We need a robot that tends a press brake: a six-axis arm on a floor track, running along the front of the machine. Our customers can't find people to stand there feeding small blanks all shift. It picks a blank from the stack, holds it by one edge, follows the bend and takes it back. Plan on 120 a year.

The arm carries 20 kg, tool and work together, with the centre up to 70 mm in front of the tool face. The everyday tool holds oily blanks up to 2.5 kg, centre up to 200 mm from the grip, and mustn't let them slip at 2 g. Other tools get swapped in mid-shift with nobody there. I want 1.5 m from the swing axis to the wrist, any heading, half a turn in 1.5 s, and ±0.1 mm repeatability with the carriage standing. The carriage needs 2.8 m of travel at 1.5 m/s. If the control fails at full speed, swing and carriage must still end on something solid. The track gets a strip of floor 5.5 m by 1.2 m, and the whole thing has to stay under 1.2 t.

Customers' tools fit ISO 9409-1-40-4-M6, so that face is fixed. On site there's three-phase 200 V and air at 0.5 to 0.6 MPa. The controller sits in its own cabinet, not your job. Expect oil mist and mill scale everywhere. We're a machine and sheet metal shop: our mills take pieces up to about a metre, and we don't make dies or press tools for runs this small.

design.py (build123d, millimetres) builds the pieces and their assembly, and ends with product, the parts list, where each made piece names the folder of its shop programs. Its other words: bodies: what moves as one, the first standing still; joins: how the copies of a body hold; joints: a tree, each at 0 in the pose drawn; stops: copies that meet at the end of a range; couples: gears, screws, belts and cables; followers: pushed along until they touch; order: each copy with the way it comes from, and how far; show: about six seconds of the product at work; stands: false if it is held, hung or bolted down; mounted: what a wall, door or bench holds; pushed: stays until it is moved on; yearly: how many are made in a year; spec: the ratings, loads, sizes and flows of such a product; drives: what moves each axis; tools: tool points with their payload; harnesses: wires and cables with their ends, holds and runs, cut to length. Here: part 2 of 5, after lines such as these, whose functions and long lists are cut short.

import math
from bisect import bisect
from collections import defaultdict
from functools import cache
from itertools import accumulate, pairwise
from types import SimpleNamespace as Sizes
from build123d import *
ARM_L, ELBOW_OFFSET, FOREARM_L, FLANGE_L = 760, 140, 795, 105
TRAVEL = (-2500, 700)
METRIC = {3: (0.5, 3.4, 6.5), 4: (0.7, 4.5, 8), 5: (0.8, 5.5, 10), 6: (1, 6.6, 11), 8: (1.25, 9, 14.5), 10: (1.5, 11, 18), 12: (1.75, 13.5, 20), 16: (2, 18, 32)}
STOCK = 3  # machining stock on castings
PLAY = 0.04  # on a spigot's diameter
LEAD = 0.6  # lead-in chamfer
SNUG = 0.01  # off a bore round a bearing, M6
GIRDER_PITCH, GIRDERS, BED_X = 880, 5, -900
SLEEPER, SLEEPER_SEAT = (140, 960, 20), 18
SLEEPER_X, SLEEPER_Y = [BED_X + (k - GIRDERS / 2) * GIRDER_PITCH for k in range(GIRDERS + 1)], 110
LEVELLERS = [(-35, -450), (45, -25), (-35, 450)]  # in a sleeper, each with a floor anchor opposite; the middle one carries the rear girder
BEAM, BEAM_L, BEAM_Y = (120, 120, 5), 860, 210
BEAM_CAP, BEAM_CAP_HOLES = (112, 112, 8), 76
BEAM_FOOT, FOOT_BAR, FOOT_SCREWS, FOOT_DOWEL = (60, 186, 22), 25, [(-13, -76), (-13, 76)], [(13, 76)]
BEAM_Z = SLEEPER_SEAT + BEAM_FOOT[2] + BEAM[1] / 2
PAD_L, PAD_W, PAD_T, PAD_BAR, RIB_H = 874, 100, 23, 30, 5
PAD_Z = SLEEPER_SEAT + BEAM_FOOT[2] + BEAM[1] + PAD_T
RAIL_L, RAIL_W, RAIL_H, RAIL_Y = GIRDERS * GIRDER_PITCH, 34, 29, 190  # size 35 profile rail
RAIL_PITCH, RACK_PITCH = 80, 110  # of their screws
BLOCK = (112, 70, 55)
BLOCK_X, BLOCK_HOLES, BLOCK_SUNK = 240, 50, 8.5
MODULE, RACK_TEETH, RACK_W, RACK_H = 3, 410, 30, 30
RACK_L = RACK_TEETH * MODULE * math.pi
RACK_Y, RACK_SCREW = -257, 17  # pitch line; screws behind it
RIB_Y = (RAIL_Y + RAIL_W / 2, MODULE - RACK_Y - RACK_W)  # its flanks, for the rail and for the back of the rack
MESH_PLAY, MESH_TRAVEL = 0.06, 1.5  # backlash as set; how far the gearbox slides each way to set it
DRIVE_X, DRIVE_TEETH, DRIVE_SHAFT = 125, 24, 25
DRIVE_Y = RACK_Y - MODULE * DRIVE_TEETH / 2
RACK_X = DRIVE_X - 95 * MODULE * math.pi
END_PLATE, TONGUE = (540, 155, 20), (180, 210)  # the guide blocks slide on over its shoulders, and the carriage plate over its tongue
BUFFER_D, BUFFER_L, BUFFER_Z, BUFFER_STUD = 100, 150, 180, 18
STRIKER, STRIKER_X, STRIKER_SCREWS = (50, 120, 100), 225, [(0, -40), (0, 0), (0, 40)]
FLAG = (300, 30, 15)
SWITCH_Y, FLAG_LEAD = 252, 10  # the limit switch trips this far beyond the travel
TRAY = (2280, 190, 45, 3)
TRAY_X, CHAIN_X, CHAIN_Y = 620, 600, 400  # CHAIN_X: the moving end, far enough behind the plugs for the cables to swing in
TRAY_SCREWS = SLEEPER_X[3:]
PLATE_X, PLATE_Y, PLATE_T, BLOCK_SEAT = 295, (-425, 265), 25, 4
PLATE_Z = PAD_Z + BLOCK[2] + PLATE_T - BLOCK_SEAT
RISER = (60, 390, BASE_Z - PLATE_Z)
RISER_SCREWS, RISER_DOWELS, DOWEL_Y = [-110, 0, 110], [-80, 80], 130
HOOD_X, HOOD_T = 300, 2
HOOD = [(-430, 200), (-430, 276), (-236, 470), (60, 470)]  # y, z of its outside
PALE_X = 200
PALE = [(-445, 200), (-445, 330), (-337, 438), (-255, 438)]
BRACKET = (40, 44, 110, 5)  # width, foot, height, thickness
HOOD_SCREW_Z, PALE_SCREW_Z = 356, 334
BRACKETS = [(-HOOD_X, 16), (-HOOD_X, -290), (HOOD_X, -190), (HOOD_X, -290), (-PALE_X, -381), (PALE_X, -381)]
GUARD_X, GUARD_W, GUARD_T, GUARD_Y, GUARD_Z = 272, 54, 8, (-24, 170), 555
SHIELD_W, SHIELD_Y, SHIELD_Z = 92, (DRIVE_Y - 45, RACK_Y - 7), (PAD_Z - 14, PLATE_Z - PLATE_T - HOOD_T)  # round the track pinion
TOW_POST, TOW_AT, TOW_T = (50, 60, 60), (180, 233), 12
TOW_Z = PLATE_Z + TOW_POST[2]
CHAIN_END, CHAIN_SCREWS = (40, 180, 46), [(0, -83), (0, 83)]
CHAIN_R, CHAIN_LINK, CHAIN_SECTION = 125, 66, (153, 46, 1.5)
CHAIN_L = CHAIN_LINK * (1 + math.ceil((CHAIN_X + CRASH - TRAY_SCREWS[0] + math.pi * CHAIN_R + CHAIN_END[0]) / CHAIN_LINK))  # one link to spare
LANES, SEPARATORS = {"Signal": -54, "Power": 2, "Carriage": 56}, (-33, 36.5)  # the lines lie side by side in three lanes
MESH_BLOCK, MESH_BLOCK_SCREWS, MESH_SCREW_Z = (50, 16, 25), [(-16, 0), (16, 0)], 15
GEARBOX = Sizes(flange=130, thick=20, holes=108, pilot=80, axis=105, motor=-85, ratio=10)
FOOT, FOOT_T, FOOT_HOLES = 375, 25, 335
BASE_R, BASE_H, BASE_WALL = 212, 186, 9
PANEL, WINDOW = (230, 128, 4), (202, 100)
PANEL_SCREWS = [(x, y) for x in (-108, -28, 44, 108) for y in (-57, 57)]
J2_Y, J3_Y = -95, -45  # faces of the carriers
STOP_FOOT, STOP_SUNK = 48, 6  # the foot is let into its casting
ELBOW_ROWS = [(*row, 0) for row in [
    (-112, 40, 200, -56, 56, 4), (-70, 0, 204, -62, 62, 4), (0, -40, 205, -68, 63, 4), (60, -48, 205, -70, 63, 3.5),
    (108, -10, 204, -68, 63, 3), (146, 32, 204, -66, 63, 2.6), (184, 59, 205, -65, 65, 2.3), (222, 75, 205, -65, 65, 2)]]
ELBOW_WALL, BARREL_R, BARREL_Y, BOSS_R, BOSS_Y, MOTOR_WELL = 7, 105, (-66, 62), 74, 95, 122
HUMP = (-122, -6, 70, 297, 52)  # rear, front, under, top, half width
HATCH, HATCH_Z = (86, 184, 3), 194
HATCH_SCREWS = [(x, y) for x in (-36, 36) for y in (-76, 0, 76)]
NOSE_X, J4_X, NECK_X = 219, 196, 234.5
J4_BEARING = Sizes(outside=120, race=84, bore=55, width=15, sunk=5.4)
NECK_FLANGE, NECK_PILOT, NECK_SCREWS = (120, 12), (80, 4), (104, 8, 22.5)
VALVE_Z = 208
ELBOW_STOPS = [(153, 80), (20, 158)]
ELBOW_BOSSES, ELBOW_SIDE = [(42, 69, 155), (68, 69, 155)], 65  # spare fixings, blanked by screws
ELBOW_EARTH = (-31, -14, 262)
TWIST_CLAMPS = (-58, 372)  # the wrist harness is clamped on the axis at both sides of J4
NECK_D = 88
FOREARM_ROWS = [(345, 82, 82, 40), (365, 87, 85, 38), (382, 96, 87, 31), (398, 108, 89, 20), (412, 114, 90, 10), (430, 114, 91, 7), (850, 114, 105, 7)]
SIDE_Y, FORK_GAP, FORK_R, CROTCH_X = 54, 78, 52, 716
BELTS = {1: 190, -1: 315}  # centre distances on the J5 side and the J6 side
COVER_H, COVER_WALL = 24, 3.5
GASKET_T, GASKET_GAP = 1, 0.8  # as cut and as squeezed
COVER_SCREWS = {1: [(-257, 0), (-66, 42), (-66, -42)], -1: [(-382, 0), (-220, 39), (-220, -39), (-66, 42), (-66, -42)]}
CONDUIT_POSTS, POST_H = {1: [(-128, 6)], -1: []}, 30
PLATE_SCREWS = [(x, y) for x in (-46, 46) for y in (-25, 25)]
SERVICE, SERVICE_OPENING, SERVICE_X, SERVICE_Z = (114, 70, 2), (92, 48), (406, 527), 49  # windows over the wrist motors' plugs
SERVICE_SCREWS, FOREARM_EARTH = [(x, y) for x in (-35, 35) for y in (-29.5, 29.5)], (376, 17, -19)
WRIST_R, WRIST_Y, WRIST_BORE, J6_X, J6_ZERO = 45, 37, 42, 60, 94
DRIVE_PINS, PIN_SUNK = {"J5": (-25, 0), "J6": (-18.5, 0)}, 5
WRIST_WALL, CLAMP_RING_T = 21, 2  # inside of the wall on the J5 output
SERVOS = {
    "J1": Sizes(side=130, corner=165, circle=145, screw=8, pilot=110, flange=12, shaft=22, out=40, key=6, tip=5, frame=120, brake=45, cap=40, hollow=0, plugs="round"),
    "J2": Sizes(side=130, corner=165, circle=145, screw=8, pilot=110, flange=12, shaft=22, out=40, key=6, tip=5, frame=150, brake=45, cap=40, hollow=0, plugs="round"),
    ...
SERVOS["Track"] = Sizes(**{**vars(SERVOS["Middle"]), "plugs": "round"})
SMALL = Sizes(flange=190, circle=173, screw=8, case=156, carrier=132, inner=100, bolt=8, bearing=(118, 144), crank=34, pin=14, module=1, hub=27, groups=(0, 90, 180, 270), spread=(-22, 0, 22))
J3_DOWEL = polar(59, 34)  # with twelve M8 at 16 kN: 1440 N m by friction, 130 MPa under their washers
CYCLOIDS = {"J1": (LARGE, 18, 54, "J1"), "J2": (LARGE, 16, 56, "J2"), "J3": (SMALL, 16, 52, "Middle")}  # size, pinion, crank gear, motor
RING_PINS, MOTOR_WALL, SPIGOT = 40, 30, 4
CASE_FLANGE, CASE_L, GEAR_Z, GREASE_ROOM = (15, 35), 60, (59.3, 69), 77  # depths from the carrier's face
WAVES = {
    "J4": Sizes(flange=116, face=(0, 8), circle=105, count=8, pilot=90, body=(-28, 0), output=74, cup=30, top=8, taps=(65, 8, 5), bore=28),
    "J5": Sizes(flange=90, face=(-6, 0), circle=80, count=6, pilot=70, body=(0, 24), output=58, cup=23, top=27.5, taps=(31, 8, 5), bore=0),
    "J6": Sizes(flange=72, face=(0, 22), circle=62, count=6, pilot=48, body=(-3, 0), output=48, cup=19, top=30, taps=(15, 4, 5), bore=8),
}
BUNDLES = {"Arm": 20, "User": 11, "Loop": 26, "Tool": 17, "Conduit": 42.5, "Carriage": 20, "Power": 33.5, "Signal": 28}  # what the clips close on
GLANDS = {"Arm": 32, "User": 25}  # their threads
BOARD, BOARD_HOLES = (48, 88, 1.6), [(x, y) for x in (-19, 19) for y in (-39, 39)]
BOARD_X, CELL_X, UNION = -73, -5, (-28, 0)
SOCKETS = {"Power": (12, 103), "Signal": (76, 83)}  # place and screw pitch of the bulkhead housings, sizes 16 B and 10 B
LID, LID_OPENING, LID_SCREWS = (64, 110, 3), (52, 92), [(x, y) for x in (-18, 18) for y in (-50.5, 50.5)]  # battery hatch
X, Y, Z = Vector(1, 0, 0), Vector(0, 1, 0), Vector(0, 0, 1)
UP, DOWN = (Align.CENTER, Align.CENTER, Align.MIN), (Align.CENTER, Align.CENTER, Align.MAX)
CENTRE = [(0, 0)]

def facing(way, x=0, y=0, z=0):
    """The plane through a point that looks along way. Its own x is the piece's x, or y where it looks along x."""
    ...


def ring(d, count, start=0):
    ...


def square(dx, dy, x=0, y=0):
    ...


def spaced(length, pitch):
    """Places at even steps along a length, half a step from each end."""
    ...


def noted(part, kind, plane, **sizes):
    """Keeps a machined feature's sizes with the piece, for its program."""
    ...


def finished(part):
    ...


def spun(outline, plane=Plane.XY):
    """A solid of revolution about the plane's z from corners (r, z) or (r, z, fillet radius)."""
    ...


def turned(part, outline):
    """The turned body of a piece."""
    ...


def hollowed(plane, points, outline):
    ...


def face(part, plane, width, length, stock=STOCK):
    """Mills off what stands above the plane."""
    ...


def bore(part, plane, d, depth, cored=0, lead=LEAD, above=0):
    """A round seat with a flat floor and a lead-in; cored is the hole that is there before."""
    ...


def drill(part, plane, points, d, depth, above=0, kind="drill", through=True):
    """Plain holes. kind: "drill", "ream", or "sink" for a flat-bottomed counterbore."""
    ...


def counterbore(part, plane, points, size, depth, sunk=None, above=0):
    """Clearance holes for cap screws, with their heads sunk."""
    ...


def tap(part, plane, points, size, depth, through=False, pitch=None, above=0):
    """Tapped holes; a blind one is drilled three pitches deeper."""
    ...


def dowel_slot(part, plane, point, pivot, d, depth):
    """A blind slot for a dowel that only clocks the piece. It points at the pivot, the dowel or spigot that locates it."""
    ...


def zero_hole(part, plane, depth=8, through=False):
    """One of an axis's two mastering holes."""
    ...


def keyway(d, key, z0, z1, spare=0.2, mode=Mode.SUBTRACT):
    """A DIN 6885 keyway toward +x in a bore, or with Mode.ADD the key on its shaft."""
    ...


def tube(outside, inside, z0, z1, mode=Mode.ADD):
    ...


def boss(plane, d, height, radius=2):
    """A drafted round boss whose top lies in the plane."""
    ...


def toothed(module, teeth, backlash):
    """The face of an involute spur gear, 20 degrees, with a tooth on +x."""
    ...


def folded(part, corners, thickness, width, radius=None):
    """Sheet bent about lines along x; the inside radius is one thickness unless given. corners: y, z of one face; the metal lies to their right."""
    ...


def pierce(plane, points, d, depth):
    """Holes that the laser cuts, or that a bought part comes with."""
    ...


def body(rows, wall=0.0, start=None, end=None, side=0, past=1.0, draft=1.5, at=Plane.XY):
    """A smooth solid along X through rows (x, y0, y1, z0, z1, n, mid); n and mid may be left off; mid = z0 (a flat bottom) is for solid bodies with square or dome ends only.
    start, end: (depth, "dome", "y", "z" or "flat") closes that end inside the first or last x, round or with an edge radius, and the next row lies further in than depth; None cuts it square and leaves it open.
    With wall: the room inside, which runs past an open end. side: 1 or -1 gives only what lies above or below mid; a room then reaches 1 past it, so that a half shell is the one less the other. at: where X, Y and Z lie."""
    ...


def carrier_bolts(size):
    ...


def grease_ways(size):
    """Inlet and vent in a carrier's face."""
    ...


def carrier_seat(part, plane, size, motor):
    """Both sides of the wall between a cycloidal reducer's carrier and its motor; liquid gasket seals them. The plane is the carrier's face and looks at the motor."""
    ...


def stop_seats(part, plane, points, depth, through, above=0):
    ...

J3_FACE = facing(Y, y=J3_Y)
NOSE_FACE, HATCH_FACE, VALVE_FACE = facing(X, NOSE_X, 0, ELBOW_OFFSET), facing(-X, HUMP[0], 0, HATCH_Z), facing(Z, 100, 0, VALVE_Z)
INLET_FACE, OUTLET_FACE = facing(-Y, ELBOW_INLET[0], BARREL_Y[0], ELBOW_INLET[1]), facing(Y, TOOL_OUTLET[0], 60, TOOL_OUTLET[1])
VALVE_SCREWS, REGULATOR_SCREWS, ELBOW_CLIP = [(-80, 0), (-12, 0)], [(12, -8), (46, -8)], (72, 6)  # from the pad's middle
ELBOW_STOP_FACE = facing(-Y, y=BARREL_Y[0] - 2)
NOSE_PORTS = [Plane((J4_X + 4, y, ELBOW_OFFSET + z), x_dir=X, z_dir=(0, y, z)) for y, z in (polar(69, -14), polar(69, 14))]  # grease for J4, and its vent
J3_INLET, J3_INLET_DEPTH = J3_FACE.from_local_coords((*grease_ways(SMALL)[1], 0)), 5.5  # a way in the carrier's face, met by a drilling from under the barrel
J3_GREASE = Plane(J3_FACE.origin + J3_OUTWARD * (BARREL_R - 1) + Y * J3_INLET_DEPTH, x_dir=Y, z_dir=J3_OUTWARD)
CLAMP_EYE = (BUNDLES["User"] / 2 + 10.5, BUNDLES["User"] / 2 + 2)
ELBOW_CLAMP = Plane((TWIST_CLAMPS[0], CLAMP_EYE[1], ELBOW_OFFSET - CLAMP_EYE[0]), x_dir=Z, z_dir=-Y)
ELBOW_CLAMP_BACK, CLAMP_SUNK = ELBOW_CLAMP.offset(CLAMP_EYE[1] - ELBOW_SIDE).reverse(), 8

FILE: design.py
FOREARM_CLAMP = Plane((TWIST_CLAMPS[1], -CLAMP_EYE[0], -CLAMP_EYE[1]), x_dir=Y, z_dir=Z)


def hump(wall):
    """The junction box that is cast on the elbow housing's rear."""
    rear, front, low, top, half = HUMP
    rear, low = rear - STOCK - 1.5 + wall * 2.4, low + wall
    with BuildPart() as box:
        with BuildSketch(Plane.XZ):
            with Locations(((rear + front - wall) / 2, (low + top - wall) / 2)):
                RectangleRounded(front - wall - rear, top - wall - low, 10)
        extrude(amount=half - wall, both=True, taper=1.5)
        fillet(box.edges().group_by(Axis.Y)[0] + box.edges().group_by(Axis.Y)[-1], 6)
    return box.part


@cache
def elbow_skin():
    far, near = BARREL_Y
    with BuildPart() as skin:
        add(body(ELBOW_ROWS, start=(14, "flat"), at=Plane.XZ))
        add(hump(0))
        add(spun([(0, far), (BARREL_R - 2, far, 2), (BARREL_R, 0), (BARREL_R - 2, near, 16), (BOSS_R + 1, near + 12, 4), (BOSS_R, BOSS_Y, 6), (0, BOSS_Y)], facing(Y)))
        with BuildSketch(Plane.XZ):  # pad for the valves
            with Locations((95, VALVE_Z - 9)):
                RectangleRounded(210, 24, 4)
        extrude(amount=22, both=True, taper=2)
        add(boss(INLET_FACE.offset(2), 40, 24))
        add(boss(OUTLET_FACE.offset(2), 38, 20))
        add([boss(plane, 22, 10) for plane in (ELBOW_CLAMP_BACK, *(facing(Y, *at) for at in ELBOW_BOSSES))])
        add([spun([(0, -8), (13, -8), (8, 0), (0, 0)], plane) for plane in NOSE_PORTS])
        add([boss(facing(-Y, x, far - 2, z), STOP_FOOT + 10, 66, 1) for x, z in ELBOW_STOPS])
        add(spun([(0, far - 1), (96, far - 1), (95, J3_Y - SPIGOT - STOCK), (0, J3_Y - SPIGOT - STOCK)], facing(Y)), mode=Mode.SUBTRACT)
    return skin.part


@cache
def elbow_room():
    seat, pilot, wave = J3_Y + MOTOR_WALL + STOCK, SERVOS["Middle"].pilot / 2 - STOCK, WAVES["J4"]
    with BuildPart() as room:
        add(body(ELBOW_ROWS, ELBOW_WALL, start=(14, "flat"), at=Plane.XZ))
        split(bisect_by=facing(-X, J4_X - 18))
        add(hump(ELBOW_WALL))
        add(spun([(0, seat - 20), (BARREL_R - 9, seat - 20, 6), (BARREL_R - 9, 56, 12), (BOSS_R - 6, 68), (0, 68)], facing(Y)))
        add(spun([(0, -80), (104, -80), (104, -40, 4), (72, -38, 6), (66, seat, 3), (0, seat)], facing(Y)), mode=Mode.SUBTRACT)
        add([boss(facing(Y, x, y, z), d, 68 + y) for x, z in ELBOW_STOPS for y, d in ((-30, 32), (-52, STOP_FOOT + 8))], mode=Mode.SUBTRACT)
        add([boss(ELBOW_CLAMP, 18, 54), boss(facing(-X, *ELBOW_EARTH), 20, 21)], mode=Mode.SUBTRACT)
        add(spun([(0, -56), (pilot, -56), (pilot, 0), (MOTOR_WELL / 2, 0), (MOTOR_WELL / 2, BOSS_Y - 4), (MOTOR_WELL / 2 + 4, BOSS_Y + 2), (0, BOSS_Y + 2)], facing(Y)))
        add(spun([(0, -70), (44, -70), (44, J4_X - NOSE_X + STOCK), (wave.flange / 2 - STOCK, J4_X - NOSE_X + STOCK), (wave.flange / 2 - STOCK, 8), (0, 8)], NOSE_FACE))
        with BuildSketch(HATCH_FACE.offset(10)):
            RectangleRounded(HATCH[0] - 28, HATCH[1] - 22, 10)
        extrude(amount=-34)
    return room.part


@cache
def make_elbow_housing():
    wave = WAVES["J4"]
    with BuildPart() as part:
        add(elbow_skin())
        add(elbow_room(), mode=Mode.SUBTRACT)
        bore(part, J3_FACE.offset(-SPIGOT).reverse(), SMALL.flange + 6, 0, cored=74, lead=0, above=20)
        carrier_seat(part, J3_FACE, SMALL, SERVOS["Middle"])
        face(part, NOSE_FACE, 138, 138)
        bore(part, NOSE_FACE, J4_BEARING.outside, J4_BEARING.width, cored=wave.flange - 2 * STOCK)
        bore(part, NOSE_FACE.offset(-J4_BEARING.width), wave.flange, wave.face[1], cored=wave.flange - 2 * STOCK, lead=0)
        seat = NOSE_FACE.offset(J4_X - NOSE_X)
        bore(part, seat, wave.pilot + 2, 20, cored=88)
        tap(part, seat, ring(wave.circle, wave.count, 22.5), 5, 13.7)
        face(part, HATCH_FACE.shift_origin((HUMP[0], 0, 184)), 2 * HUMP[4] + 4, 232, stock=5)
        tap(part, HATCH_FACE, HATCH_SCREWS, 5, 13, through=True)
        face(part, VALVE_FACE.shift_origin((104, 0, VALVE_Z)), 200, 50, stock=4)
        tap(part, VALVE_FACE, [*VALVE_SCREWS, *REGULATOR_SCREWS, ELBOW_CLIP], 6, 13, through=True)
        for plane, thread in zip((INLET_FACE, OUTLET_FACE), GLANDS.values()):
            drill(part, plane, CENTRE, thread + 11, 0, above=3, kind="sink")
            tap(part, plane, CENTRE, thread, 26, through=True, pitch=1.5)
        stop_seats(part, ELBOW_STOP_FACE, ELBOW_STOPS, 32, True, above=1)
        for plane in NOSE_PORTS:
            tap(part, plane, CENTRE, 8, 12, through=True, pitch=1)
        tap(part, J3_GREASE, CENTRE, 8, 8, pitch=1)
        drill(part, J3_GREASE, CENTRE, 5, BARREL_R - (J3_INLET - J3_FACE.origin).length, through=False)
        drill(part, facing(-Y, *J3_INLET), CENTRE, 4, J3_INLET_DEPTH, through=False)
        for at in ELBOW_BOSSES:
            tap(part, facing(Y, *at), CENTRE, 8, 15, through=True)
        tap(part, facing(-X, *ELBOW_EARTH), CENTRE, 8, 12)
        drill(part, ELBOW_CLAMP_BACK, CENTRE, METRIC[6][2], CLAMP_SUNK, 1, "sink")
        drill(part, ELBOW_CLAMP_BACK.offset(-CLAMP_SUNK), CENTRE, 7, ELBOW_SIDE - CLAMP_SUNK - CLAMP_EYE[1])
        zero_hole(part, facing(-X, 1 - BARREL_R, -46))
        zero_hole(part, facing(-Y, J4_X - 10, -65, ELBOW_OFFSET))
    return finished(part)


SIDES = {side: facing(Y * side, FOREARM_L, side * SIDE_Y) for side in (1, -1)}
NECK_FACE, NECK_DOWEL = facing(-X, NECK_X), [(NECK_SCREWS[0] / 2, 0)]
SERVICE_FACES = [facing(Z, x, 0, SERVICE_Z) for x in SERVICE_X]
SIDE_CLIP = (-325, -12)  # screw of the outside bundle's clip


@cache
def forearm_skin():
    with BuildPart() as skin:
        for x, width, height, radius in FOREARM_ROWS:
            with BuildSketch(Plane.YZ.offset(x)):
                RectangleRounded(width, height, radius)
        loft(ruled=True)
        with BuildSketch(Plane.XZ):  # round ends of the cheeks
            with Locations((FOREARM_L, 0)):
                Rectangle(80, 140, align=(Align.MIN, Align.CENTER))
                Circle(FORK_R, mode=Mode.SUBTRACT)
        extrude(amount=70, both=True, mode=Mode.SUBTRACT)
        r, rim, thick = NECK_D / 2, NECK_FLANGE[0] / 2, NECK_FLANGE[1]
        add(spun([(0, -STOCK), (rim, -STOCK), (rim - 0.5, thick + 1.5), (r + 2, thick + 4), (r + 2, 64, 30), (r - 1, 80, 30), (r - 1, 118), (r - 5, 130), (0, 130)], facing(X, NECK_X)))
        for plane in SERVICE_FACES:
            with BuildSketch(plane.offset(-26)):
                RectangleRounded(SERVICE[0] + 2, SERVICE[1] + 2, 15)
            extrude(amount=28, taper=2)
        with BuildSketch(Plane.XZ) as gap:  # the crotch is a round wedge, so that the wrist bends 140 degrees
            Polygon((CROTCH_X + 13, 0), (CROTCH_X - 70, 66), (900, 66), (900, -66), (CROTCH_X - 70, -66), align=None)
            fillet(gap.vertices().sort_by_distance((CROTCH_X + 13, 0, 0))[0], 21)
        extrude(amount=FORK_GAP / 2, both=True, mode=Mode.SUBTRACT)
    return skin.part


@cache
def forearm_room():
    with BuildPart() as room:
        add(spun([(0, -30), (34, -30), (34, 20), (36, 40), (36, 118), (0, 118)], facing(X, NECK_X)))
        for x, width, height, radius in [(345, 70, 70, 34), (385, 78, 73, 27), (425, 88, 77, 12), (520, 88, 81, 12), (660, 88, 84, 12), (700, 80, 26, 12)]:
            with BuildSketch(Plane.YZ.offset(x)):
                RectangleRounded(width, height, radius)
        loft(ruled=True)
        for side, plane in SIDES.items():
            with BuildSketch(plane.offset(8)):
                with Locations((-BELTS[side], 0)):
                    RectangleRounded(80, 63, 4)
            extrude(amount=-26)
        for plane in SERVICE_FACES:
            with BuildSketch(plane.offset(-28)):
                RectangleRounded(SERVICE_OPENING[0] + 2, SERVICE_OPENING[1] + 2, 9)
            extrude(amount=48, taper=2)
        add([boss(FOREARM_CLAMP, 18, 31), boss(facing(Z, *FOREARM_EARTH), 20, 18)], mode=Mode.SUBTRACT)
    return room.part

@cache
def make_forearm():
    wave = WAVES["J5"]
    with BuildPart() as part:
        add(forearm_skin())
        add(forearm_room(), mode=Mode.SUBTRACT)
        face(part, NECK_FACE, NECK_FLANGE[0] + 4, NECK_FLANGE[0] + 4)
        bore(part, NECK_FACE, NECK_PILOT[0], NECK_PILOT[1] + 0.5, cored=68)
        heads = facing(X, NECK_X + NECK_FLANGE[1])  # the face under the flange's screws
        hollowed(heads, CENTRE, [(NECK_D / 2 + 2.5, 0), (NECK_FLANGE[0], 0), (NECK_FLANGE[0], 6), (NECK_D / 2 + 2.5, 6)])
        noted(part, "back_face", heads.reverse(), d=NECK_FLANGE[0], inside=NECK_D + 5, width=6)
        drill(part, NECK_FACE, ring(*NECK_SCREWS), 6.6, NECK_FLANGE[1])
        drill(part, NECK_FACE, NECK_DOWEL, 6, 9, kind="ream", through=False)
        for plane in SERVICE_FACES:
            face(part, plane, SERVICE[0] + 4, 2 * SIDE_Y + 8, stock=2)
            tap(part, plane, SERVICE_SCREWS, 4, 9, through=plane is SERVICE_FACES[1])
        tap(part, FOREARM_CLAMP, CENTRE, 6, 12)
        tap(part, facing(Z, *FOREARM_EARTH), CENTRE, 8, 12)
        zero_hole(part, facing(-Y, NECK_X + NECK_FLANGE[1] / 2, -NECK_FLANGE[0] / 2))
        zero_hole(part, facing(Z, FOREARM_L, (SIDE_Y + FORK_GAP / 2) / 2, FORK_R))
        for side, plane in SIDES.items():
            face(part, plane.shift_origin((620, side * SIDE_Y, 0)), 464, 2 * FORK_R + 4, stock=8)
            tap(part, plane, COVER_SCREWS[side], 4, 15, through=True)
            tap(part, plane, [(x - BELTS[side], y) for x, y in PLATE_SCREWS], 4, 10.5, through=True)
        cheek = SIDE_Y - FORK_GAP / 2
        bore(part, SIDES[1], wave.pilot, cheek + 1)
        tap(part, SIDES[1], ring(wave.circle, wave.count), 4, cheek, through=True)
        bore(part, SIDES[-1], 78 - SNUG, 10)  # 6812
        bore(part, SIDES[-1].offset(-10), 73, cheek - 9, lead=0)
        tap(part, SIDES[-1], ring(85, 4, 45), 3, 8)
        tap(part, SIDES[1], [SIDE_CLIP], 6, 10.5, through=True)
    return finished(part)


def cover_outline(side, inset=0):
    """A side cover seen along J5, about that axis."""
    rear, half = -BELTS[side] - 74, 43 if side > 0 else 42
    with BuildSketch() as outline:
        with BuildLine():
            Polyline((0, FORK_R - 1 - inset), (rear + inset, half - inset), (rear + inset, inset - half), (0, inset + 1 - FORK_R))
            ThreePointArc((0, inset + 1 - FORK_R), (FORK_R - 1 - inset, 0), (0, FORK_R - 1 - inset))
        make_face()
        fillet(outline.vertices().group_by(Axis.X)[0], 26 - inset)
        fillet(outline.vertices().group_by(Axis.X)[-1], 40 - inset)
    return outline.sketch


@cache
def cover_room(side):
    with BuildPart() as room:
        extrude(Pos(0, 0, -2) * cover_outline(side, COVER_WALL), COVER_H - COVER_WALL + 2, dir=Z, taper=2)
        fillet(room.edges().group_by(Axis.Z)[-1], 10)
        add([boss(facing(-Z, x, y, -3), 11, COVER_H + 2, 1) for x, y in COVER_SCREWS[side]], mode=Mode.SUBTRACT)
        for x, y in CONDUIT_POSTS[side]:
            add(boss(facing(-Z, x, y, COVER_H - 10), 13, 9, 1), mode=Mode.SUBTRACT)
    return room.part


@cache
def cover_skin(side):
    with BuildPart() as skin:
        extrude(Pos(0, 0, -2) * cover_outline(side), COVER_H + 2, dir=Z, taper=2)
        fillet(skin.edges().group_by(Axis.Z)[-1], 13)
    return skin.part


def side_cover(side):
    with BuildPart() as part:
        add(cover_skin(side))
        add(cover_room(side), mode=Mode.SUBTRACT)
        face(part, facing(-Z, -BELTS[side] / 2 - 12), BELTS[side] + 132, 2 * FORK_R + 2, stock=2)
        counterbore(part, facing(Z, z=12), COVER_SCREWS[side], 4, 12, sunk=0, above=COVER_H - 11)
        for point in CONDUIT_POSTS[side]:
            tap(part, facing(Z, z=COVER_H), [point], 6, 10, through=True)
    return finished(part)


@cache
def make_j5_cover():
    return side_cover(1)


@cache
def make_j6_cover():
    return side_cover(-1)


WRIST_PORTS = [facing(Z * side, 0, -10 * side, (WRIST_R - 1.5) * side) for side in (1, -1)]  # grease goes in at the mitre gears and out opposite


@cache
def wrist_casting():
    half, nose = WRIST_Y + 2, WAVES["J6"].flange / 2
    with BuildPart() as casting:
        add(spun([(0, -half), (WRIST_R - 1, -half, 5), (WRIST_R, 0), (WRIST_R - 1, half, 5), (0, half)], facing(Y)))
        add(spun([(0, 10), (nose + 0.5, 10), (nose + 0.5, J6_X + 5), (0, J6_X + 5)], facing(X)))
        for side in (1, -1):
            split(bisect_by=Plane((J6_X + 3.5, 0, 0), z_dir=(-1, side * 0.04, 0)))
    return casting.part


def wrist_room():
    return spun([(0, -WRIST_Y - 3), (WRIST_BORE / 2 - 2.5, -WRIST_Y - 3), (WRIST_BORE / 2 - 3.5, WRIST_WALL - STOCK, 3), (0, WRIST_WALL - STOCK)], facing(Y))


@cache
def make_wrist_housing():
    bend, turn = WAVES["J5"], WAVES["J6"]
    driven, idle, nose = facing(Y, y=WRIST_Y), facing(-Y, y=-WRIST_Y), facing(X, J6_X)
    with BuildPart() as part:
        add(wrist_casting())
        add(wrist_room(), mode=Mode.SUBTRACT)
        for plane in (driven, idle):
            face(part, plane, 2 * WRIST_R + 4, 2 * WRIST_R + 4, stock=2)
        recess, seat = facing(Y, y=SIDE_Y - bend.body[1] - 1), facing(Y, y=SIDE_Y - bend.top)
        bore(part, driven, bend.pilot + 2, WRIST_Y - recess.origin.Y, lead=0)
        bore(part, recess, bend.output, recess.origin.Y - seat.origin.Y)
        drill(part, seat, ring(*bend.taps[:2]), 5.5, seat.origin.Y - WRIST_WALL)
        drill(part, seat, [DRIVE_PINS["J5"]], 5, 8, kind="ream", through=False)
        bore(part, idle, WRIST_BORE, WRIST_Y + WRIST_WALL)
        tap(part, idle, ring(51, 4, 45), 4, 13)
        face(part, nose, turn.flange + 6, turn.flange + 6, stock=4)
        floor = turn.body[0] - J6_RETAINER[2]
        bore(part, nose, turn.pilot, -floor)
        bore(part, nose.offset(floor), 32 - SNUG, 33 + floor)  # two 6201
        bore(part, nose.offset(-33), 28, 13, lead=0)
        tap(part, nose, ring(turn.circle, turn.count, 30), 4, 11)
        for plane in WRIST_PORTS:
            drill(part, plane, CENTRE, 14, 0, above=2, kind="sink")
            tap(part, plane, CENTRE, 8, 10, pitch=1)
            drill(part, plane, CENTRE, 4, 25)
        zero_hole(part, facing(Z, 0, 24, WRIST_R - 0.6))
    return finished(part)


# ---------------------------------------------------------------- track
BED_EARTH = (0, 420)
FOOT_X = (BEAM_L - BEAM_FOOT[0]) / 2


def under_feet(points):
    """Where these holes of the four feet that meet on a sleeper lie in it."""
    return [(side * x + end * (GIRDER_PITCH / 2 - FOOT_X), side * (BEAM_Y + y) - SLEEPER_Y) for side in (-1, 1) for end in (-1, 1) for x, y in points]


@cache
def make_sleeper():
    with BuildPart() as part:
        Box(*SLEEPER, align=UP)
        top, seat = facing(Z, z=SLEEPER[2]), facing(Z, z=SLEEPER_SEAT)
        for y in (-BEAM_Y, BEAM_Y):
            face(part, facing(Z, 0, y - SLEEPER_Y, SLEEPER_SEAT), SLEEPER[0], BEAM_FOOT[1] + 4, stock=SLEEPER[2] - SLEEPER_SEAT)
        tap(part, seat, under_feet(FOOT_SCREWS), 10, SLEEPER_SEAT, through=True)
        drill(part, seat, under_feet(FOOT_DOWEL), 10, 11, kind="ream", through=False)
        drill(part, top, [(-x, y) for x, y in LEVELLERS], 18, SLEEPER[2])  # floor anchors
        tap(part, top, LEVELLERS, 16, SLEEPER[2], through=True)
        tap(part, top, [(x, y + CHAIN_Y - SLEEPER_Y) for x, y in CHAIN_SCREWS], 6, SLEEPER[2], through=True)
        tap(part, top, [BED_EARTH], 8, SLEEPER[2], through=True)
    return finished(part)


@cache
def make_beam():
    width, height, wall = BEAM
    with BuildPart() as part:
        with BuildSketch(Plane.YZ):
            RectangleRounded(width, height, 2 * wall)
            RectangleRounded(width - 2 * wall, height - 2 * wall, wall, mode=Mode.SUBTRACT)
        extrude(amount=BEAM_L / 2, both=True)
        drill(part, facing(-Z, z=-height / 2), CENTRE, 8, wall)  # vent
    return finished(part)


@cache
def make_beam_cap():
    """Keeps the beam square over its foot; at the ends of the track it takes the end plate."""
    with BuildPart() as part:
        with BuildSketch():
            RectangleRounded(*BEAM_CAP[:2], 6)
        extrude(amount=BEAM_CAP[2])
        tap(part, facing(Z, z=BEAM_CAP[2]), square(BEAM_CAP_HOLES, BEAM_CAP_HOLES), 8, BEAM_CAP[2], through=True)
    return finished(part)


@cache
def make_beam_foot():
    length, width, height = BEAM_FOOT
    with BuildPart() as part:
        with Locations((0, 0, height)):
            Box(length, width, FOOT_BAR, align=DOWN)
        sole = facing(-Z)
        face(part, sole, length + 3, width, stock=FOOT_BAR - height)
        drill(part, sole, FOOT_SCREWS, METRIC[10][1], height)
        drill(part, sole, [(x, -y) for x, y in FOOT_DOWEL], 10, height, kind="ream")
    return finished(part)


OUTER_ROW = -RACK_Y - RACK_SCREW  # screws of the rack in front, and of the flags behind
RACK_HOLES = [BED_X + x - RACK_X for x in spaced(RAIL_L, RACK_PITCH) if abs(BED_X + x - RACK_X) < RACK_L / 2 - 15]
FLAG_X, FLAG_Y = [TRAVEL[0] - FLAG_LEAD - FLAG[0] / 2, TRAVEL[1] + FLAG_LEAD + FLAG[0] / 2], RIB_Y[1] + FLAG[1] / 2 + 0.5
FLAG_SCREWS = [(x, OUTER_ROW - FLAG_Y) for x in spaced(2 * RACK_PITCH, RACK_PITCH)]
END_SCREWS = [point for y in (-BEAM_Y, BEAM_Y) for point in square(BEAM_CAP_HOLES, BEAM_CAP_HOLES, y, BEAM_Z - SLEEPER[2])]


@cache
def make_rail_pad():
    """Rail and rack are pushed against the rib's flanks as they are screwed down."""
    with BuildPart() as part:
        with Locations((0, 0, -PAD_T)):
            Box(PAD_L, PAD_W, PAD_BAR, align=UP)
        face(part, facing(Z, 0, sum(RIB_Y) / 2 - BEAM_Y, RIB_H), PAD_L, 50, stock=PAD_BAR - PAD_T - RIB_H)
        for flank, way in zip(RIB_Y, (-1, 1)):
            face(part, facing(Z, 0, flank + 25 * way - BEAM_Y), PAD_L, 50, stock=PAD_BAR - PAD_T)
        for y, pitch in ((RAIL_Y, RAIL_PITCH), (OUTER_ROW, RACK_PITCH)):
            tap(part, Plane.XY, [(x, y - BEAM_Y) for x in spaced(GIRDER_PITCH, pitch)], 8, 16)
    return finished(part)


@cache
def make_end_plate():
    with BuildPart() as part:
        with BuildSketch():
            for size in (END_PLATE[:2], TONGUE):
                Rectangle(*size, align=(Align.CENTER, Align.MIN))
            fillet(vertices(), 6)
        extrude(amount=END_PLATE[2])
        tap(part, facing(Z, z=END_PLATE[2]), [(0, BUFFER_Z - SLEEPER[2])], 12, END_PLATE[2], through=True)
        drill(part, facing(Z, z=END_PLATE[2]), END_SCREWS, METRIC[8][1], END_PLATE[2])
    return finished(part)


@cache
def make_end_buffer():
    with BuildPart() as part:
        add(spun([(0, -BUFFER_STUD), (6, -BUFFER_STUD), (6, 0), (BUFFER_D / 2, 0), (BUFFER_D / 2, BUFFER_L, 8), (0, BUFFER_L)]))
    return part.part


@cache
def make_rail():
    """Size 35 profile rail: 34 wide, 29 high, for M8."""
    with BuildPart() as part:
        with BuildSketch(Plane.YZ):
            half = [(RAIL_W / 2, 0), (RAIL_W / 2, 8), (12, 13), (12, 17), (RAIL_W / 2, 22), (RAIL_W / 2, 26), (14, RAIL_H)]
            Polygon(*half, *[(-y, z) for y, z in half[::-1]], align=None)
        extrude(amount=RAIL_L / 2, both=True)
        with Locations(*[(x, 0, RAIL_H) for x in spaced(RAIL_L, RAIL_PITCH)]):
            CounterBoreHole(4.5, 7, 12, RAIL_H)
    return part.part


@cache
def make_guide_block():
    length, width, height = BLOCK
    with BuildPart() as part:
        with Locations((0, 0, 7.5)):
            Box(80, width, height - 7.5, align=UP)
            Box(length, width - 2, height - 9.5, align=UP)  # end caps with wipers
        with BuildSketch(Plane.YZ):
            half = [(18, 0), (18, 8), (12.05, 13.5), (12.05, 16.95), (RAIL_W / 2 + 0.05, 21.95), (RAIL_W / 2 + 0.05, 26.02), (14.02, RAIL_H + 0.05)]
            Polygon(*half, *[(-y, z) for y, z in half[::-1]], align=None)
        extrude(amount=length, both=True, mode=Mode.SUBTRACT)
        pierce(facing(Z, z=height), square(BLOCK_HOLES, BLOCK_HOLES), 8, 14)
    return part.part


@cache
def make_rack():
    """The pitch line is the x axis, with a gap at the origin; its back lies against the pad's rib. Butted lengths drawn as one, with straight teeth"""
    pitch, slope = MODULE * math.pi, math.tan(math.radians(20))
    gap = [(-pitch / 4 - MODULE * slope, -MODULE), (-pitch / 4 + 1.25 * MODULE * slope, 1.25 * MODULE)]
    gap += [(-x, y) for x, y in gap[::-1]]
    teeth = [(x + k * pitch, y) for k in range(-RACK_TEETH // 2, RACK_TEETH // 2 + 1) for x, y in gap][2:-2]
    end = RACK_L / 2 - 0.1
    with BuildPart() as part:
        with BuildSketch():
            Polygon((-end, 1.25 * MODULE), *teeth, (end, 1.25 * MODULE), (end, RACK_W - MODULE), (-end, RACK_W - MODULE), align=None)
        extrude(amount=RACK_H)
        with Locations(*[(x, RACK_SCREW, RACK_H) for x in RACK_HOLES]):
            CounterBoreHole(4.5, 7, 13, RACK_H)
    return part.part


@cache
def make_limit_flag():
    with BuildPart() as part:
        Box(*FLAG, align=UP)
        counterbore(part, facing(Z, z=FLAG[2]), FLAG_SCREWS, 8, FLAG[2])
    return finished(part)


@cache
def make_chain_tray():
    length, width, height, wall = TRAY
    with BuildPart() as part:
        Box(length, width, height, align=UP)
        with Locations((0, 0, wall)):
            Box(length, width - 2 * wall, height, align=UP, mode=Mode.SUBTRACT)
        drill(part, facing(Z, z=wall), [(x - TRAY_X, y) for x in TRAY_SCREWS for dx, y in CHAIN_SCREWS], 7, wall)
    return finished(part)


@cache
def make_chain_end():
    with BuildPart() as part:
        Box(*CHAIN_END, align=UP)
        fillet(part.edges().filter_by(Axis.X).group_by(Axis.Z)[-1], 3)
        for lane, y in LANES.items():
            pierce(facing(X, CHAIN_END[0] / 2, y, CHAIN_END[2] / 2), CENTRE, BUNDLES[lane], CHAIN_END[0])
        pierce(facing(Z, z=CHAIN_END[2]), CHAIN_SCREWS, 6.6, CHAIN_END[2])
    return part.part


CHAIN_Z = (SLEEPER[2] + TRAY[3] + CHAIN_END[2] / 2, TOW_Z - CHAIN_END[2] / 2)


@cache
def make_energy_chain():
    """Its hinged links are drawn as one band"""
    (low, high), (width, height, wall), ends = CHAIN_Z, CHAIN_SECTION, [x + CHAIN_END[0] / 2 for x in (TRAY_SCREWS[0], CHAIN_X)]
    r = (high - low) / 2
    bend = (TRAY_SCREWS[0] + CHAIN_X + CHAIN_L - math.pi * r) / 2
    with BuildPart() as part:
        with BuildLine(Plane.XZ) as path:
            Line((ends[0], low), (bend, low))
            ThreePointArc((bend, low), (bend + r, low + r), (bend, high))
            Line((bend, high), (ends[1], high))
        with BuildSketch(facing(X, ends[0], 0, low)):
            Rectangle(width, height)
            Rectangle(width - 2 * wall, height - 2 * wall, mode=Mode.SUBTRACT)
            with Locations(*[(y, 0) for y in SEPARATORS]):
                Rectangle(wall, height)
        sweep(path=path.wire())
        links = round(path.wire().length / CHAIN_LINK)
        with Locations(*[Plane(path.wire() @ u, x_dir=Y, z_dir=path.wire() % u) for u in ((k + 0.5) / links for k in range(links))]):
            Box(width - 2 * wall, height + 8, 0.6 * CHAIN_LINK, mode=Mode.SUBTRACT)
    return part.part


# ---------------------------------------------------------------- carriage
BLOCK_SCREWS = [p for x, y in square(2 * BLOCK_X, 2 * RAIL_Y) for p in square(BLOCK_HOLES, BLOCK_HOLES, x, y)]
BRACKET_PLACES = [Pos(x - math.copysign(HOOD_T, x), y, PLATE_Z) * Rot(0, 0, math.copysign(90, x)) for x, y in BRACKETS]
BRACKET_SCREWS = [(-10, 32), (10, 32)]
GUARD_SCREWS = [(GUARD_X + x, GUARD_Y[1] + 66) for x in (-14, 14)]
TOW_SCREWS = square(28, 38, *TOW_AT)
MESH_BLOCK_Y = DRIVE_Y - GEARBOX.flange / 2 - 4 - MESH_BLOCK[1] / 2
SHIELD_SCREWS = [(DRIVE_X + x, SHIELD_Y[0] - 16) for x in (-30, 30)]
PLATE_CLIPS = [(211, 140), (211, -140)]
EARTH_STUDS = [(240, 85), (-240, 85)]


@cache
def make_carriage_plate():
    with BuildPart() as part:
        with BuildSketch():
            with Locations((0, sum(PLATE_Y) / 2)):
                RectangleRounded(2 * PLATE_X, PLATE_Y[1] - PLATE_Y[0], 12)
        extrude(amount=-PLATE_T)
        for y in (3 - RAIL_Y, RAIL_Y):  # the front blocks lie against a shoulder; the rear ones follow their rail
            face(part, facing(-Z, 0, y, BLOCK_SEAT - PLATE_T), 2 * PLATE_X, BLOCK[1] + 6, stock=BLOCK_SEAT)
        counterbore(part, Plane.XY, BLOCK_SCREWS, 8, PLATE_T, sunk=BLOCK_SUNK)
        tap(part, Plane.XY, [(side * FOOT_HOLES / 2, y) for side in (-1, 1) for y in RISER_SCREWS], 12, PLATE_T, through=True)
        drill(part, Plane.XY, [(side * FOOT_HOLES / 2, y) for side in (-1, 1) for y in RISER_DOWELS], 10, 11, kind="ream", through=False)
        counterbore(part, Plane.XY, [(side * STRIKER_X, y) for side in (-1, 1) for x, y in STRIKER_SCREWS], 12, PLATE_T)
        bore(part, facing(Z, DRIVE_X, DRIVE_Y), GEARBOX.pilot + 2 * MESH_TRAVEL, PLATE_T)
        tap(part, Plane.XY, [*square(GEARBOX.holes, GEARBOX.holes, DRIVE_X, DRIVE_Y), *TOW_SCREWS, *EARTH_STUDS], 8, PLATE_T, through=True)
        feet = [tuple((place * Pos(*point)).position)[:2] for place in BRACKET_PLACES for point in BRACKET_SCREWS]
        tap(part, Plane.XY, [*feet, *GUARD_SCREWS, *SHIELD_SCREWS, *PLATE_CLIPS, *((DRIVE_X + x, MESH_BLOCK_Y) for x, y in MESH_BLOCK_SCREWS)], 6, PLATE_T, through=True)
        tap(part, Plane.XY, [(0, SWITCH_Y)], 12, PLATE_T, through=True, pitch=1)
    return finished(part)


@cache
def make_riser():
    with BuildPart() as part:
        Box(*RISER, align=UP)
        top = facing(Z, z=RISER[2])
        for plane in (top, facing(-Z)):
            face(part, plane, RISER[0] + 3, RISER[1], stock=2)
        counterbore(part, top, [(0, y) for y in RISER_SCREWS], 12, RISER[2], sunk=21)
        tap(part, top, [(0, -FOOT_HOLES / 2), (0, FOOT_HOLES / 2)], 16, 30)
        drill(part, top, [(0, -DOWEL_Y)], 10, 12, kind="ream", through=False)
        hole, slot = [(0, y) for y in RISER_DOWELS]
        drill(part, facing(-Z), [hole], 10, 12, kind="ream", through=False)
        dowel_slot(part, facing(-Z), slot, hole, 10, 12)
    return finished(part)


@cache
def make_diamond_pin(d, length, shank):
    """Clocks a piece about its round dowel or spigot; relieved along x, the line between the two."""
    with BuildPart() as part:
        add(make_dowel(d, length))
        tube(d + 0.02, 0, d / 10, shank)  # p6
        with BuildSketch(Plane.XY.offset(shank)):
            Circle(0.6 * d)
            Polygon((0.4 * d, 0), (0, 0.7 * d), (-0.4 * d, 0), (0, -0.7 * d), align=None, mode=Mode.SUBTRACT)
        extrude(amount=length - shank, mode=Mode.SUBTRACT)
    return part.part


@cache
def make_striker():
    with BuildPart() as part:
        Box(*STRIKER, align=DOWN)
        tap(part, Plane.XY, STRIKER_SCREWS, 12, 27)
    return finished(part)


@cache
def make_mesh_block():
    """Its screw pushes the gearbox into mesh, and holds it there."""
    length, width, height = MESH_BLOCK
    with BuildPart() as part:
        Box(*MESH_BLOCK, align=UP)
        drill(part, facing(Z, z=height), MESH_BLOCK_SCREWS, 6.6, height)
        tap(part, facing(-Y, 0, -width / 2, MESH_SCREW_Z), CENTRE, 8, width, through=True)
    return finished(part)


@cache
def make_gearbox_case():
    g = GEARBOX
    with BuildPart() as part:
        with BuildSketch():
            RectangleRounded(g.flange, g.flange, 11)
        extrude(amount=g.thick)
        tube(g.pilot - PLAY, 0, -12, 0)
        tube(84, 0, g.thick, 62)
        with Locations((0, 0, g.axis)):
            Box(90, 90, 90)
        inlet = facing(-X, g.motor, 0, g.axis)
        add(spun([(0, -42), (43, -42), (43, -15), (58, -15), (58, 0), (0, 0)], inlet))
        hollowed(inlet, CENTRE, [(0, -70), (19.1, -70), (19.1, -55), (20.03, -55), (20.03, -7), (15, -7), (15, -5), (40, -5), (40, 0), (0, 0)])
        hollowed(Plane.XY, CENTRE, [(0, -12), (17.03, -12), (17.03, 20), (30, 20), (30, 130), (0, 130)])
        pierce(inlet, ring(SERVOS["Middle"].circle, 4), 6, 15)
        with BuildSketch():
            with Locations(*square(g.holes, g.holes)):
                SlotCenterToCenter(2 * MESH_TRAVEL, 9, rotation=90)
        extrude(amount=g.thick, mode=Mode.SUBTRACT)
    return part.part


PINION_Z = (PAD_Z + 4 - PLATE_Z, PAD_Z + 32 - PLATE_Z)


@cache
def make_gearbox_shaft():
    (low, high), mesh = PINION_Z, GEARBOX.axis - 0.1
    with BuildPart() as part:
        add(spun([(0, low + 1), (DRIVE_SHAFT / 2 - 0.01, low + 1), (DRIVE_SHAFT / 2 - 0.01, high), (17, high), (17, 20.1), (29.5, 20.1), (29.5, mesh - 22), (22, mesh - 22), (12, mesh - 12), (8, mesh - 12), (8, 129.9), (0, 129.9)]))
        keyway(DRIVE_SHAFT, 8, low + 3, high - 2, 0, Mode.ADD)
        pierce(facing(-Z, z=low + 1), CENTRE, 8, 22)
    return part.part


@cache
def make_gearbox_input():
    motor, apex = SERVOS["Middle"], GEARBOX.motor
    with BuildPart() as part:
        add(spun([(0, apex + 12), (12, apex + 12), (19, apex + 19), (19, -54.9), (20, -54.9), (20, -7.1), (motor.shaft / 2, -7.1), (motor.shaft / 2, -42), (0, -42)]))
        keyway(motor.shaft, motor.key, -40, -7)
    return part.part


@cache
def make_track_pinion():
    width, r = PINION_Z[1] - PINION_Z[0], DRIVE_SHAFT / 2
    tip = MODULE * (DRIVE_TEETH + 2) / 2
    with BuildPart() as part:
        turned(part, [(r + LEAD, 0), (tip, 0), (tip, width), (r + LEAD, width), (r, width - LEAD), (r, LEAD)])
        extrude(toothed(MODULE, DRIVE_TEETH, MESH_PLAY), width, dir=Z, mode=Mode.INTERSECT)
        keyway(DRIVE_SHAFT, 8, 0, width)
    return finished(part)


@cache
def make_end_washer():
    with BuildPart() as part:
        tube(34, 9, 0, 4)
    return part.part


@cache
def make_limit_switch():
    with BuildPart() as part:
        tube(12, 0, PAD_Z + FLAG[2] + 2 - PLATE_Z, 16)
        with BuildSketch():
            RegularPolygon(8.5, 6, major_radius=False)
        extrude(amount=4)
    return part.part


@cache
def make_hood_bracket():
    width, foot, height, thickness = BRACKET
    with BuildPart() as part:
        folded(part, [(foot, 0), (0, 0), (0, height)], thickness, width)
        pierce(facing(Z, z=thickness), BRACKET_SCREWS, 7, thickness)
        tap(part, facing(-Y), [(0, z - PLATE_Z) for z in (HOOD_SCREW_Z, PALE_SCREW_Z)], 5, thickness, through=True)
    return finished(part)


@cache
def make_hood():
    with BuildPart() as part:
        folded(part, HOOD, HOOD_T, 2 * HOOD_X)
        with BuildSketch(Plane.XY.offset(HOOD[-1][1])):
            Circle(BASE_R + 5)
            Rectangle(2 * BASE_R + 10, 100, align=(Align.CENTER, Align.MIN))
        extrude(amount=-HOOD_T, mode=Mode.SUBTRACT)
        with BuildSketch(Plane.YZ):  # opening for the drive's cover, cut square to the slope
            Polygon((-276, 450), (-256, 430), (-256, 190), (-450, 190), (-450, 450), align=None)
        extrude(amount=PALE_X + 1, both=True, mode=Mode.SUBTRACT)
    return finished(part)


def side_sheet(outside, foot, holes):
    """A flat side that is welded under the edge of a bent cover."""
    (y0, z0), (y1, z1), (y2, z2), (y3, z3) = outside
    t, mitre = HOOD_T, HOOD_T * math.tan(math.radians(22.5))
    bends = [(y1 + t, z1 - mitre), (y2 + mitre, z2 - t)]
    with BuildPart() as part:
        with BuildSketch() as outline:
            Polygon(*[(y0 + t, z0), *bends, (y3, z3 - t), *foot][::-1], align=None)
            fillet([outline.vertices().sort_by_distance((*corner, 0))[0] for corner in bends], t + 1)
            with Locations(*holes):
                Circle(3.1, mode=Mode.SUBTRACT)
        extrude(amount=t)
    return finished(part)


@cache
def make_left_hood_side():
    return side_sheet(HOOD, [(HOOD[-1][0], PLATE_Z + 14), (-345, PLATE_Z + 14), (-345, HOOD[0][1])], [(y, HOOD_SCREW_Z) for x, y in BRACKETS if x == -HOOD_X])


@cache
def make_right_hood_side():
    """Open at the rear for the plugs"""
    return side_sheet(HOOD, [(HOOD[-1][0], 448), (-118, 448), (-118, PLATE_Z + 14), (-345, PLATE_Z + 14), (-345, HOOD[0][1])], [(y, HOOD_SCREW_Z) for x, y in BRACKETS if x == HOOD_X])


@cache
def make_drive_cover():
    with BuildPart() as part:
        folded(part, PALE, HOOD_T, 2 * PALE_X)
    return finished(part)


@cache
def make_drive_cover_side():
    return side_sheet(PALE, [(PALE[-1][0], PLATE_Z + 1), (PLATE_Y[0] - 2, PLATE_Z + 1), (PLATE_Y[0] - 2, PALE[0][1])], [(BRACKETS[-1][1], z) for z in (HOOD_SCREW_Z, PALE_SCREW_Z)])


@cache
def make_plug_guard():
    front, rear = GUARD_Y
    with BuildPart() as part:
        folded(part, [(front, HOOD[-1][1] + 1), (front, GUARD_Z), (rear, GUARD_Z), (rear, PLATE_Z + GUARD_T), (rear + 80, PLATE_Z + GUARD_T)], GUARD_T, GUARD_W, 10)
        pierce(facing(Z, -GUARD_X, 0, PLATE_Z + GUARD_T), GUARD_SCREWS, 7, GUARD_T)
    return finished(part)


@cache
def make_pinion_shield():
    (front, rear), (low, high) = SHIELD_Y, SHIELD_Z
    with BuildPart() as part:
        folded(part, [(rear, low), (front, low), (front, high), (front - 28, high)], HOOD_T, SHIELD_W)
        pierce(facing(Z, -DRIVE_X, 0, high + HOOD_T), SHIELD_SCREWS, 7, HOOD_T)
    return finished(part)


@cache
def make_pinion_shield_side():
    (front, rear), (low, high), t = SHIELD_Y, SHIELD_Z, HOOD_T
    with BuildPart() as part:
        with BuildSketch() as outline:
            Polygon((front + t, low + t), (rear, low + t), (rear, high), (front + t, high), align=None)
            fillet(outline.vertices().sort_by_distance((front, low, 0))[0], t + 1)
        extrude(amount=t)
    return finished(part)


@cache
def make_towing_post():
    with BuildPart() as part:
        with Locations(TOW_AT):
            Box(*TOW_POST, align=UP)
        drill(part, facing(Z, z=TOW_POST[2]), TOW_SCREWS, 9, TOW_POST[2])
    return finished(part)


@cache
def make_towing_arm():
    root, head = square(*TOW_POST[:2], *TOW_AT), square(CHAIN_END[0], CHAIN_END[1] + 10, CHAIN_X, CHAIN_Y)
    with BuildPart() as part:
        with BuildSketch() as outline:
            Polygon(*root[:2], *head[1:], root[3], align=None)
            fillet(outline.vertices(), 8)
        extrude(amount=TOW_T)
        drill(part, facing(Z, z=TOW_T), TOW_SCREWS, 9, TOW_T)
        tap(part, facing(Z, CHAIN_X, CHAIN_Y, TOW_T), CHAIN_SCREWS, 6, TOW_T, through=True)
    return finished(part)


# ---------------------------------------------------------------- connector plate
SOCKET_SCREWS = [point for x, pitch in SOCKETS.values() for point in square(32, pitch, x)]

@cache
def make_connector_plate():
    with BuildPart() as part:
        with BuildSketch():
            RectangleRounded(*PANEL[:2], 6)
            with Locations(*PANEL_SCREWS):
                Circle(2.75, mode=Mode.SUBTRACT)
            for x, pitch in SOCKETS.values():
                with Locations((x, 0)):
                    RectangleRounded(35, pitch - 18, 2, mode=Mode.SUBTRACT)
            with Locations((BOARD_X, 0)):
                RectangleRounded(*LID_OPENING, 2, mode=Mode.SUBTRACT)
        extrude(amount=PANEL[2])
        top = facing(Z, z=PANEL[2])
        tap(part, top, SOCKET_SCREWS, 4, PANEL[2], through=True)
        tap(part, top, [UNION], 12, PANEL[2], through=True, pitch=1)
        tap(part, top, [(BOARD_X + x, y) for x, y in LID_SCREWS], 4, PANEL[2], through=True)
    return finished(part)


def gasket(outline, opening, holes, d, rim=4.5):
    with BuildPart() as part:
        with BuildSketch():
            add(outline)
            add(opening, mode=Mode.SUBTRACT)
            with Locations(*holes):
                Circle(d / 2 + rim)
                Circle(d / 2, mode=Mode.SUBTRACT)
            add(outline, mode=Mode.INTERSECT)
        extrude(amount=GASKET_T)
    return finished(part)


def lid(size, radius, screws, d):
    with BuildSketch() as outline:
        RectangleRounded(*size[:2], radius)
        with Locations(*screws):
            Circle(d / 2, mode=Mode.SUBTRACT)
    extrude(outline.sketch, size[2])


@cache
def make_panel_gasket():
    return gasket(RectangleRounded(*PANEL[:2], 6), RectangleRounded(*WINDOW, 10), PANEL_SCREWS, 5.5)


@cache
def make_battery_cover():
    """Carries the battery board, and comes out with it for a change of the cell."""
    with BuildPart() as part:
        lid(LID, 8, LID_SCREWS, 4.5)
        drill(part, facing(Z, z=LID[2]), BOARD_HOLES, 4.2, LID[2])
    return finished(part)


@cache
def make_battery_gasket():
    return gasket(RectangleRounded(*LID[:2], 8), RectangleRounded(*LID_OPENING, 2), LID_SCREWS, 4.5, 2)


@cache
def make_bulkhead_socket(kind):
    pitch = SOCKETS[kind][1]
    with BuildPart() as part:
        with BuildSketch():
            RectangleRounded(43, pitch + 10, 5)
        extrude(amount=4)
        with BuildSketch():
            RectangleRounded(41, pitch - 10, 5)
        extrude(amount=18)
        Box(34, pitch - 19, 16, align=DOWN)
        with BuildSketch(Plane.XY.offset(9)):  # two locking levers
            RectangleRounded(49, pitch + 20, 4)
            RectangleRounded(45, pitch + 14, 2, mode=Mode.SUBTRACT)
            Rectangle(50, 16, mode=Mode.SUBTRACT)
        extrude(amount=8)
        with Locations((0, -15, 13), (0, 15, 13)):
            Cylinder(3, 57, rotation=(0, 90, 0))
        with Locations((0, 0, 18)):
            Box(35, pitch - 17, 3, align=DOWN, mode=Mode.SUBTRACT)
        pierce(facing(Z, z=4), square(32, pitch), 4.5, 4)
    return part.part


@cache
def make_air_union():
    with BuildPart() as part:
        with BuildSketch():
            RegularPolygon(7, 6, major_radius=False, rotation=30)
        extrude(amount=5)
        tube(12, 0, -14, 16)
        Cylinder(3, 40, mode=Mode.SUBTRACT)
    return part.part


@cache
def make_battery_board():
    with BuildPart() as part:
        with BuildSketch():
            Rectangle(*BOARD[:2])
            with Locations(*BOARD_HOLES):
                Circle(1.6, mode=Mode.SUBTRACT)
            with Locations((CELL_X + 6, 23.25), (CELL_X - 6, -23.25)):  # pegs of the AA cell's holder
                Circle(1.3, mode=Mode.SUBTRACT)
        extrude(amount=BOARD[2])
    return finished(part)


@cache
def make_standoff():
    with BuildPart() as part:
        tube(4.2, 3, 0, 10)
    return part.part


# ---------------------------------------------------------------- servo motors: flange face at z = 0, shaft toward -z
def sockets(kind):
    """Mouths of the power socket and the encoder socket, or of the grommets of their leads."""
    m = SERVOS[kind]
    rear = m.frame + m.brake
    if kind == "J4":
        return [facing(Z, 29, y, rear + 5) for y in (-7, 7)]
    if kind == "Middle":
        return [facing(X, 48, 0, z) for z in (30, 56)]
    if kind == "Wrist":
        return [Plane((39, 0, 44), x_dir=Z, z_dir=X), facing(X, 39, 0, 64)]
    return [facing(X, m.side / 2 + 16, 0, m.frame + m.brake / 2), facing(X, 0.34 * m.side + 16, 0, rear + m.cap / 2)]


def servo_outline(kind, inset=0):
    m = SERVOS[kind]
    side, across = m.side - 4 - 2 * inset, m.circle - METRIC[m.screw][2] - 2 - 2 * inset
    with BuildSketch() as shell:
        Rectangle(side, side)
        Rectangle(across, across, rotation=45, mode=Mode.INTERSECT)
        fillet(shell.vertices(), m.side / 8 - inset)
    return shell.sketch


def servo_shell(kind, z0, z1):
    """A length of the eight-sided body, with the sockets that stand on it."""
    m = SERVOS[kind]
    extrude(Pos(0, 0, z0) * servo_outline(kind), z1 - z0, dir=Z)
    for mouth in sockets(kind):
        if z0 < mouth.offset(-16).origin.Z <= z1:
            with Locations(mouth):
                if m.plugs == "round":
                    Cylinder(13, 19, align=DOWN)
                    Cylinder(10, 3, align=DOWN, mode=Mode.SUBTRACT)
                elif m.plugs == "leads":
                    Cylinder(5, 10, align=DOWN)
                else:
                    Box(16, 13, 19, align=DOWN)
                    Box(14, 10, 9, align=DOWN, mode=Mode.SUBTRACT)


@cache
def make_stator(kind):
    m = SERVOS[kind]
    with BuildPart() as part:
        with BuildSketch():
            Rectangle(m.side, m.side)
            Circle(m.corner / 2, mode=Mode.INTERSECT)
        extrude(amount=m.flange)
        servo_shell(kind, m.flange, m.frame)
        tube(m.pilot - PLAY, 0, -3, 0)
        pierce(facing(Z, z=m.flange), ring(m.circle, 4, 45), METRIC[m.screw][1], m.flange)
        tube(m.shaft + 0.05, 0, -3, m.frame, Mode.SUBTRACT)
        tube(0.55 * m.side + 1, 0, m.flange + 6, m.frame - 8, Mode.SUBTRACT)
    return part.part


@cache
def make_rotor(kind):
    m = SERVOS[kind]
    rear = m.frame + m.brake
    with BuildPart() as part:
        tube(m.shaft - 0.02, m.hollow, -m.out, rear + m.cap / 2)
        tube(0.55 * m.side, m.hollow, m.flange + 6.1, m.frame - 8.1)  # magnets
        tube(0.6 * m.side, m.hollow, m.frame + 1, m.frame + 4)  # brake disc
        tube(0.5 * m.side, m.hollow, rear + 5, rear + 7)  # code disc
        keyway(m.shaft, m.key, max(1 - m.out, -24), -8, 0, Mode.ADD)
        if m.tip:
            pierce(facing(-Z, z=-m.out), CENTRE, m.tip, m.out - 17)
    return part.part


@cache
def make_brake(kind):
    m = SERVOS[kind]
    with BuildPart() as part:
        servo_shell(kind, m.frame, m.frame + m.brake)
        tube(m.shaft + 2, 0, m.frame, m.frame + m.brake, Mode.SUBTRACT)
        tube(0.6 * m.side + 2, 0, m.frame, m.frame + 4.3, Mode.SUBTRACT)
    return part.part


@cache
def make_encoder(kind):
    m = SERVOS[kind]
    z0, r, hole = m.frame + m.brake, 0.34 * m.side, m.hollow / 2
    with BuildPart() as part:
        if m.plugs == "round":
            add(spun([(0, -18), (8, -18), (8, 0), (6, 0), (6, -3), (0, -3)], sockets(kind)[1]))
        add(spun([(r - 3, z0), (r, z0), (r, z0 + m.cap, m.side / 20), (hole, z0 + m.cap), (hole, z0 + m.cap - 4), (r - 3, z0 + m.cap - 4)]))
    return part.part


# ---------------------------------------------------------------- cycloidal reducers: carrier's face at z = 0, motor above
MAIN_BEARINGS, DISCS, THROW = (-24, -59), (-35, -46), 1.3


@cache
def make_reducer_case(joint):
    s = CYCLOIDS[joint][0]
    r, seat, (top, under) = (s.case - PLAY) / 2, s.bearing[1] / 2, CASE_FLANGE
    with BuildPart() as part:
        add(spun([(seat, -CASE_L), (r, -CASE_L), (r, -under - 8.6), (r - 2.1, -under - 8.6), (r - 2.1, -under - 5.4), (r, -under - 5.4), (r, -under), (s.flange / 2, -under), (s.flange / 2, -top), (r, -top), (r, -6),
                  (seat, -6), (seat, -24), (seat - 5, -24), (seat - 5, -47), (seat, -47)]))
        pierce(facing(Z, z=-top), ring(s.circle, 12, 15), METRIC[s.screw][1], under - top)
    return part.part


@cache
def make_reducer_carrier(joint):
    s = CYCLOIDS[joint][0]
    r, seat, hole = (s.carrier - PLAY) / 2, s.bearing[0] / 2, s.hub / 2 + 2
    with BuildPart() as part:
        add(spun([(hole, -24.5), (seat, -24.5), (seat, -11.95), (r, -11.95), (r, 0), (hole, 0)]))
        with Locations((0.36 * s.inner, 0, -24), (-0.36 * s.inner, 0, -24)):
            Cylinder(0.7 * s.pin, 23, align=DOWN)
        add(spun([(hole, -59), (seat, -59), (seat, -46.5), (hole, -46.5)]))
        with BuildSketch(Plane.XY.offset(-59)):  # shoulder behind the second bearing, clear of the crank gears
            Circle(seat + 5)
            Rectangle(0.6 * s.inner, s.case, mode=Mode.SUBTRACT)
        extrude(amount=-4)
        pierce(Plane.XY, carrier_bolts(s), s.bolt, 22)
        pierce(facing(Z, z=-4), [(0, s.crank), (0, -s.crank)], s.pin + 0.06, 57)
        pierce(Plane.XY, grease_ways(s), 3, 25)
        if s is SMALL:
            pierce(Plane.XY, [J3_DOWEL], 8, 8)
    return part.part


@cache
def make_main_bearing(joint):
    inside, outside = CYCLOIDS[joint][0].bearing
    with BuildPart() as part:
        tube(outside, inside + 0.06, 0, 12)
    return part.part


@cache
def make_cycloid_disc(joint):
    """Lobes and ring pins are left undrawn"""
    s = CYCLOIDS[joint][0]
    with BuildPart() as part:
        with BuildSketch():
            with Locations((0, THROW)):
                Circle(s.bearing[1] / 2 - 5.5 - THROW)
            Circle(s.hub / 2, mode=Mode.SUBTRACT)
            with Locations((0.36 * s.inner, 0), (-0.36 * s.inner, 0)):
                Circle(0.7 * s.pin + 3, mode=Mode.SUBTRACT)
            with Locations((0, s.crank), (0, -s.crank)):
                Circle(s.pin / 2 + 3.1 + THROW, mode=Mode.SUBTRACT)
        extrude(amount=10)
    return part.part


@cache
def make_crank(joint):
    s, _, teeth, _ = CYCLOIDS[joint]
    with BuildPart() as part:
        extrude(Pos(0, 0, -GEAR_Z[1]) * toothed(s.module, teeth, 0.08), GEAR_Z[1] - GEAR_Z[0], dir=Z)
        tube(s.pin, 0, -GEAR_Z[0], -4.1)
        with Locations((THROW, 0, DISCS[0]), (-THROW, 0, DISCS[1])):
            Cylinder(s.pin / 2 + 3, 10, align=UP)
    return part.part


@cache
def make_lip_seal(shaft, outside, width):
    r = shaft / 2
    with BuildPart() as part:
        add(spun([(r, 0), (r + 1.5, 0), (r + 2.5, width - 1.5), (outside / 2 - 1.5, width - 1.5), (outside / 2 - 1.5, 0), (outside / 2, 0), (outside / 2, width), (r + 1, width), (r, 1.5)]))
    return part.part


@cache
def make_o_ring(bore_d, cord):
    with BuildPart() as part:
        Torus((bore_d + cord) / 2, cord / 2)
    return part.part
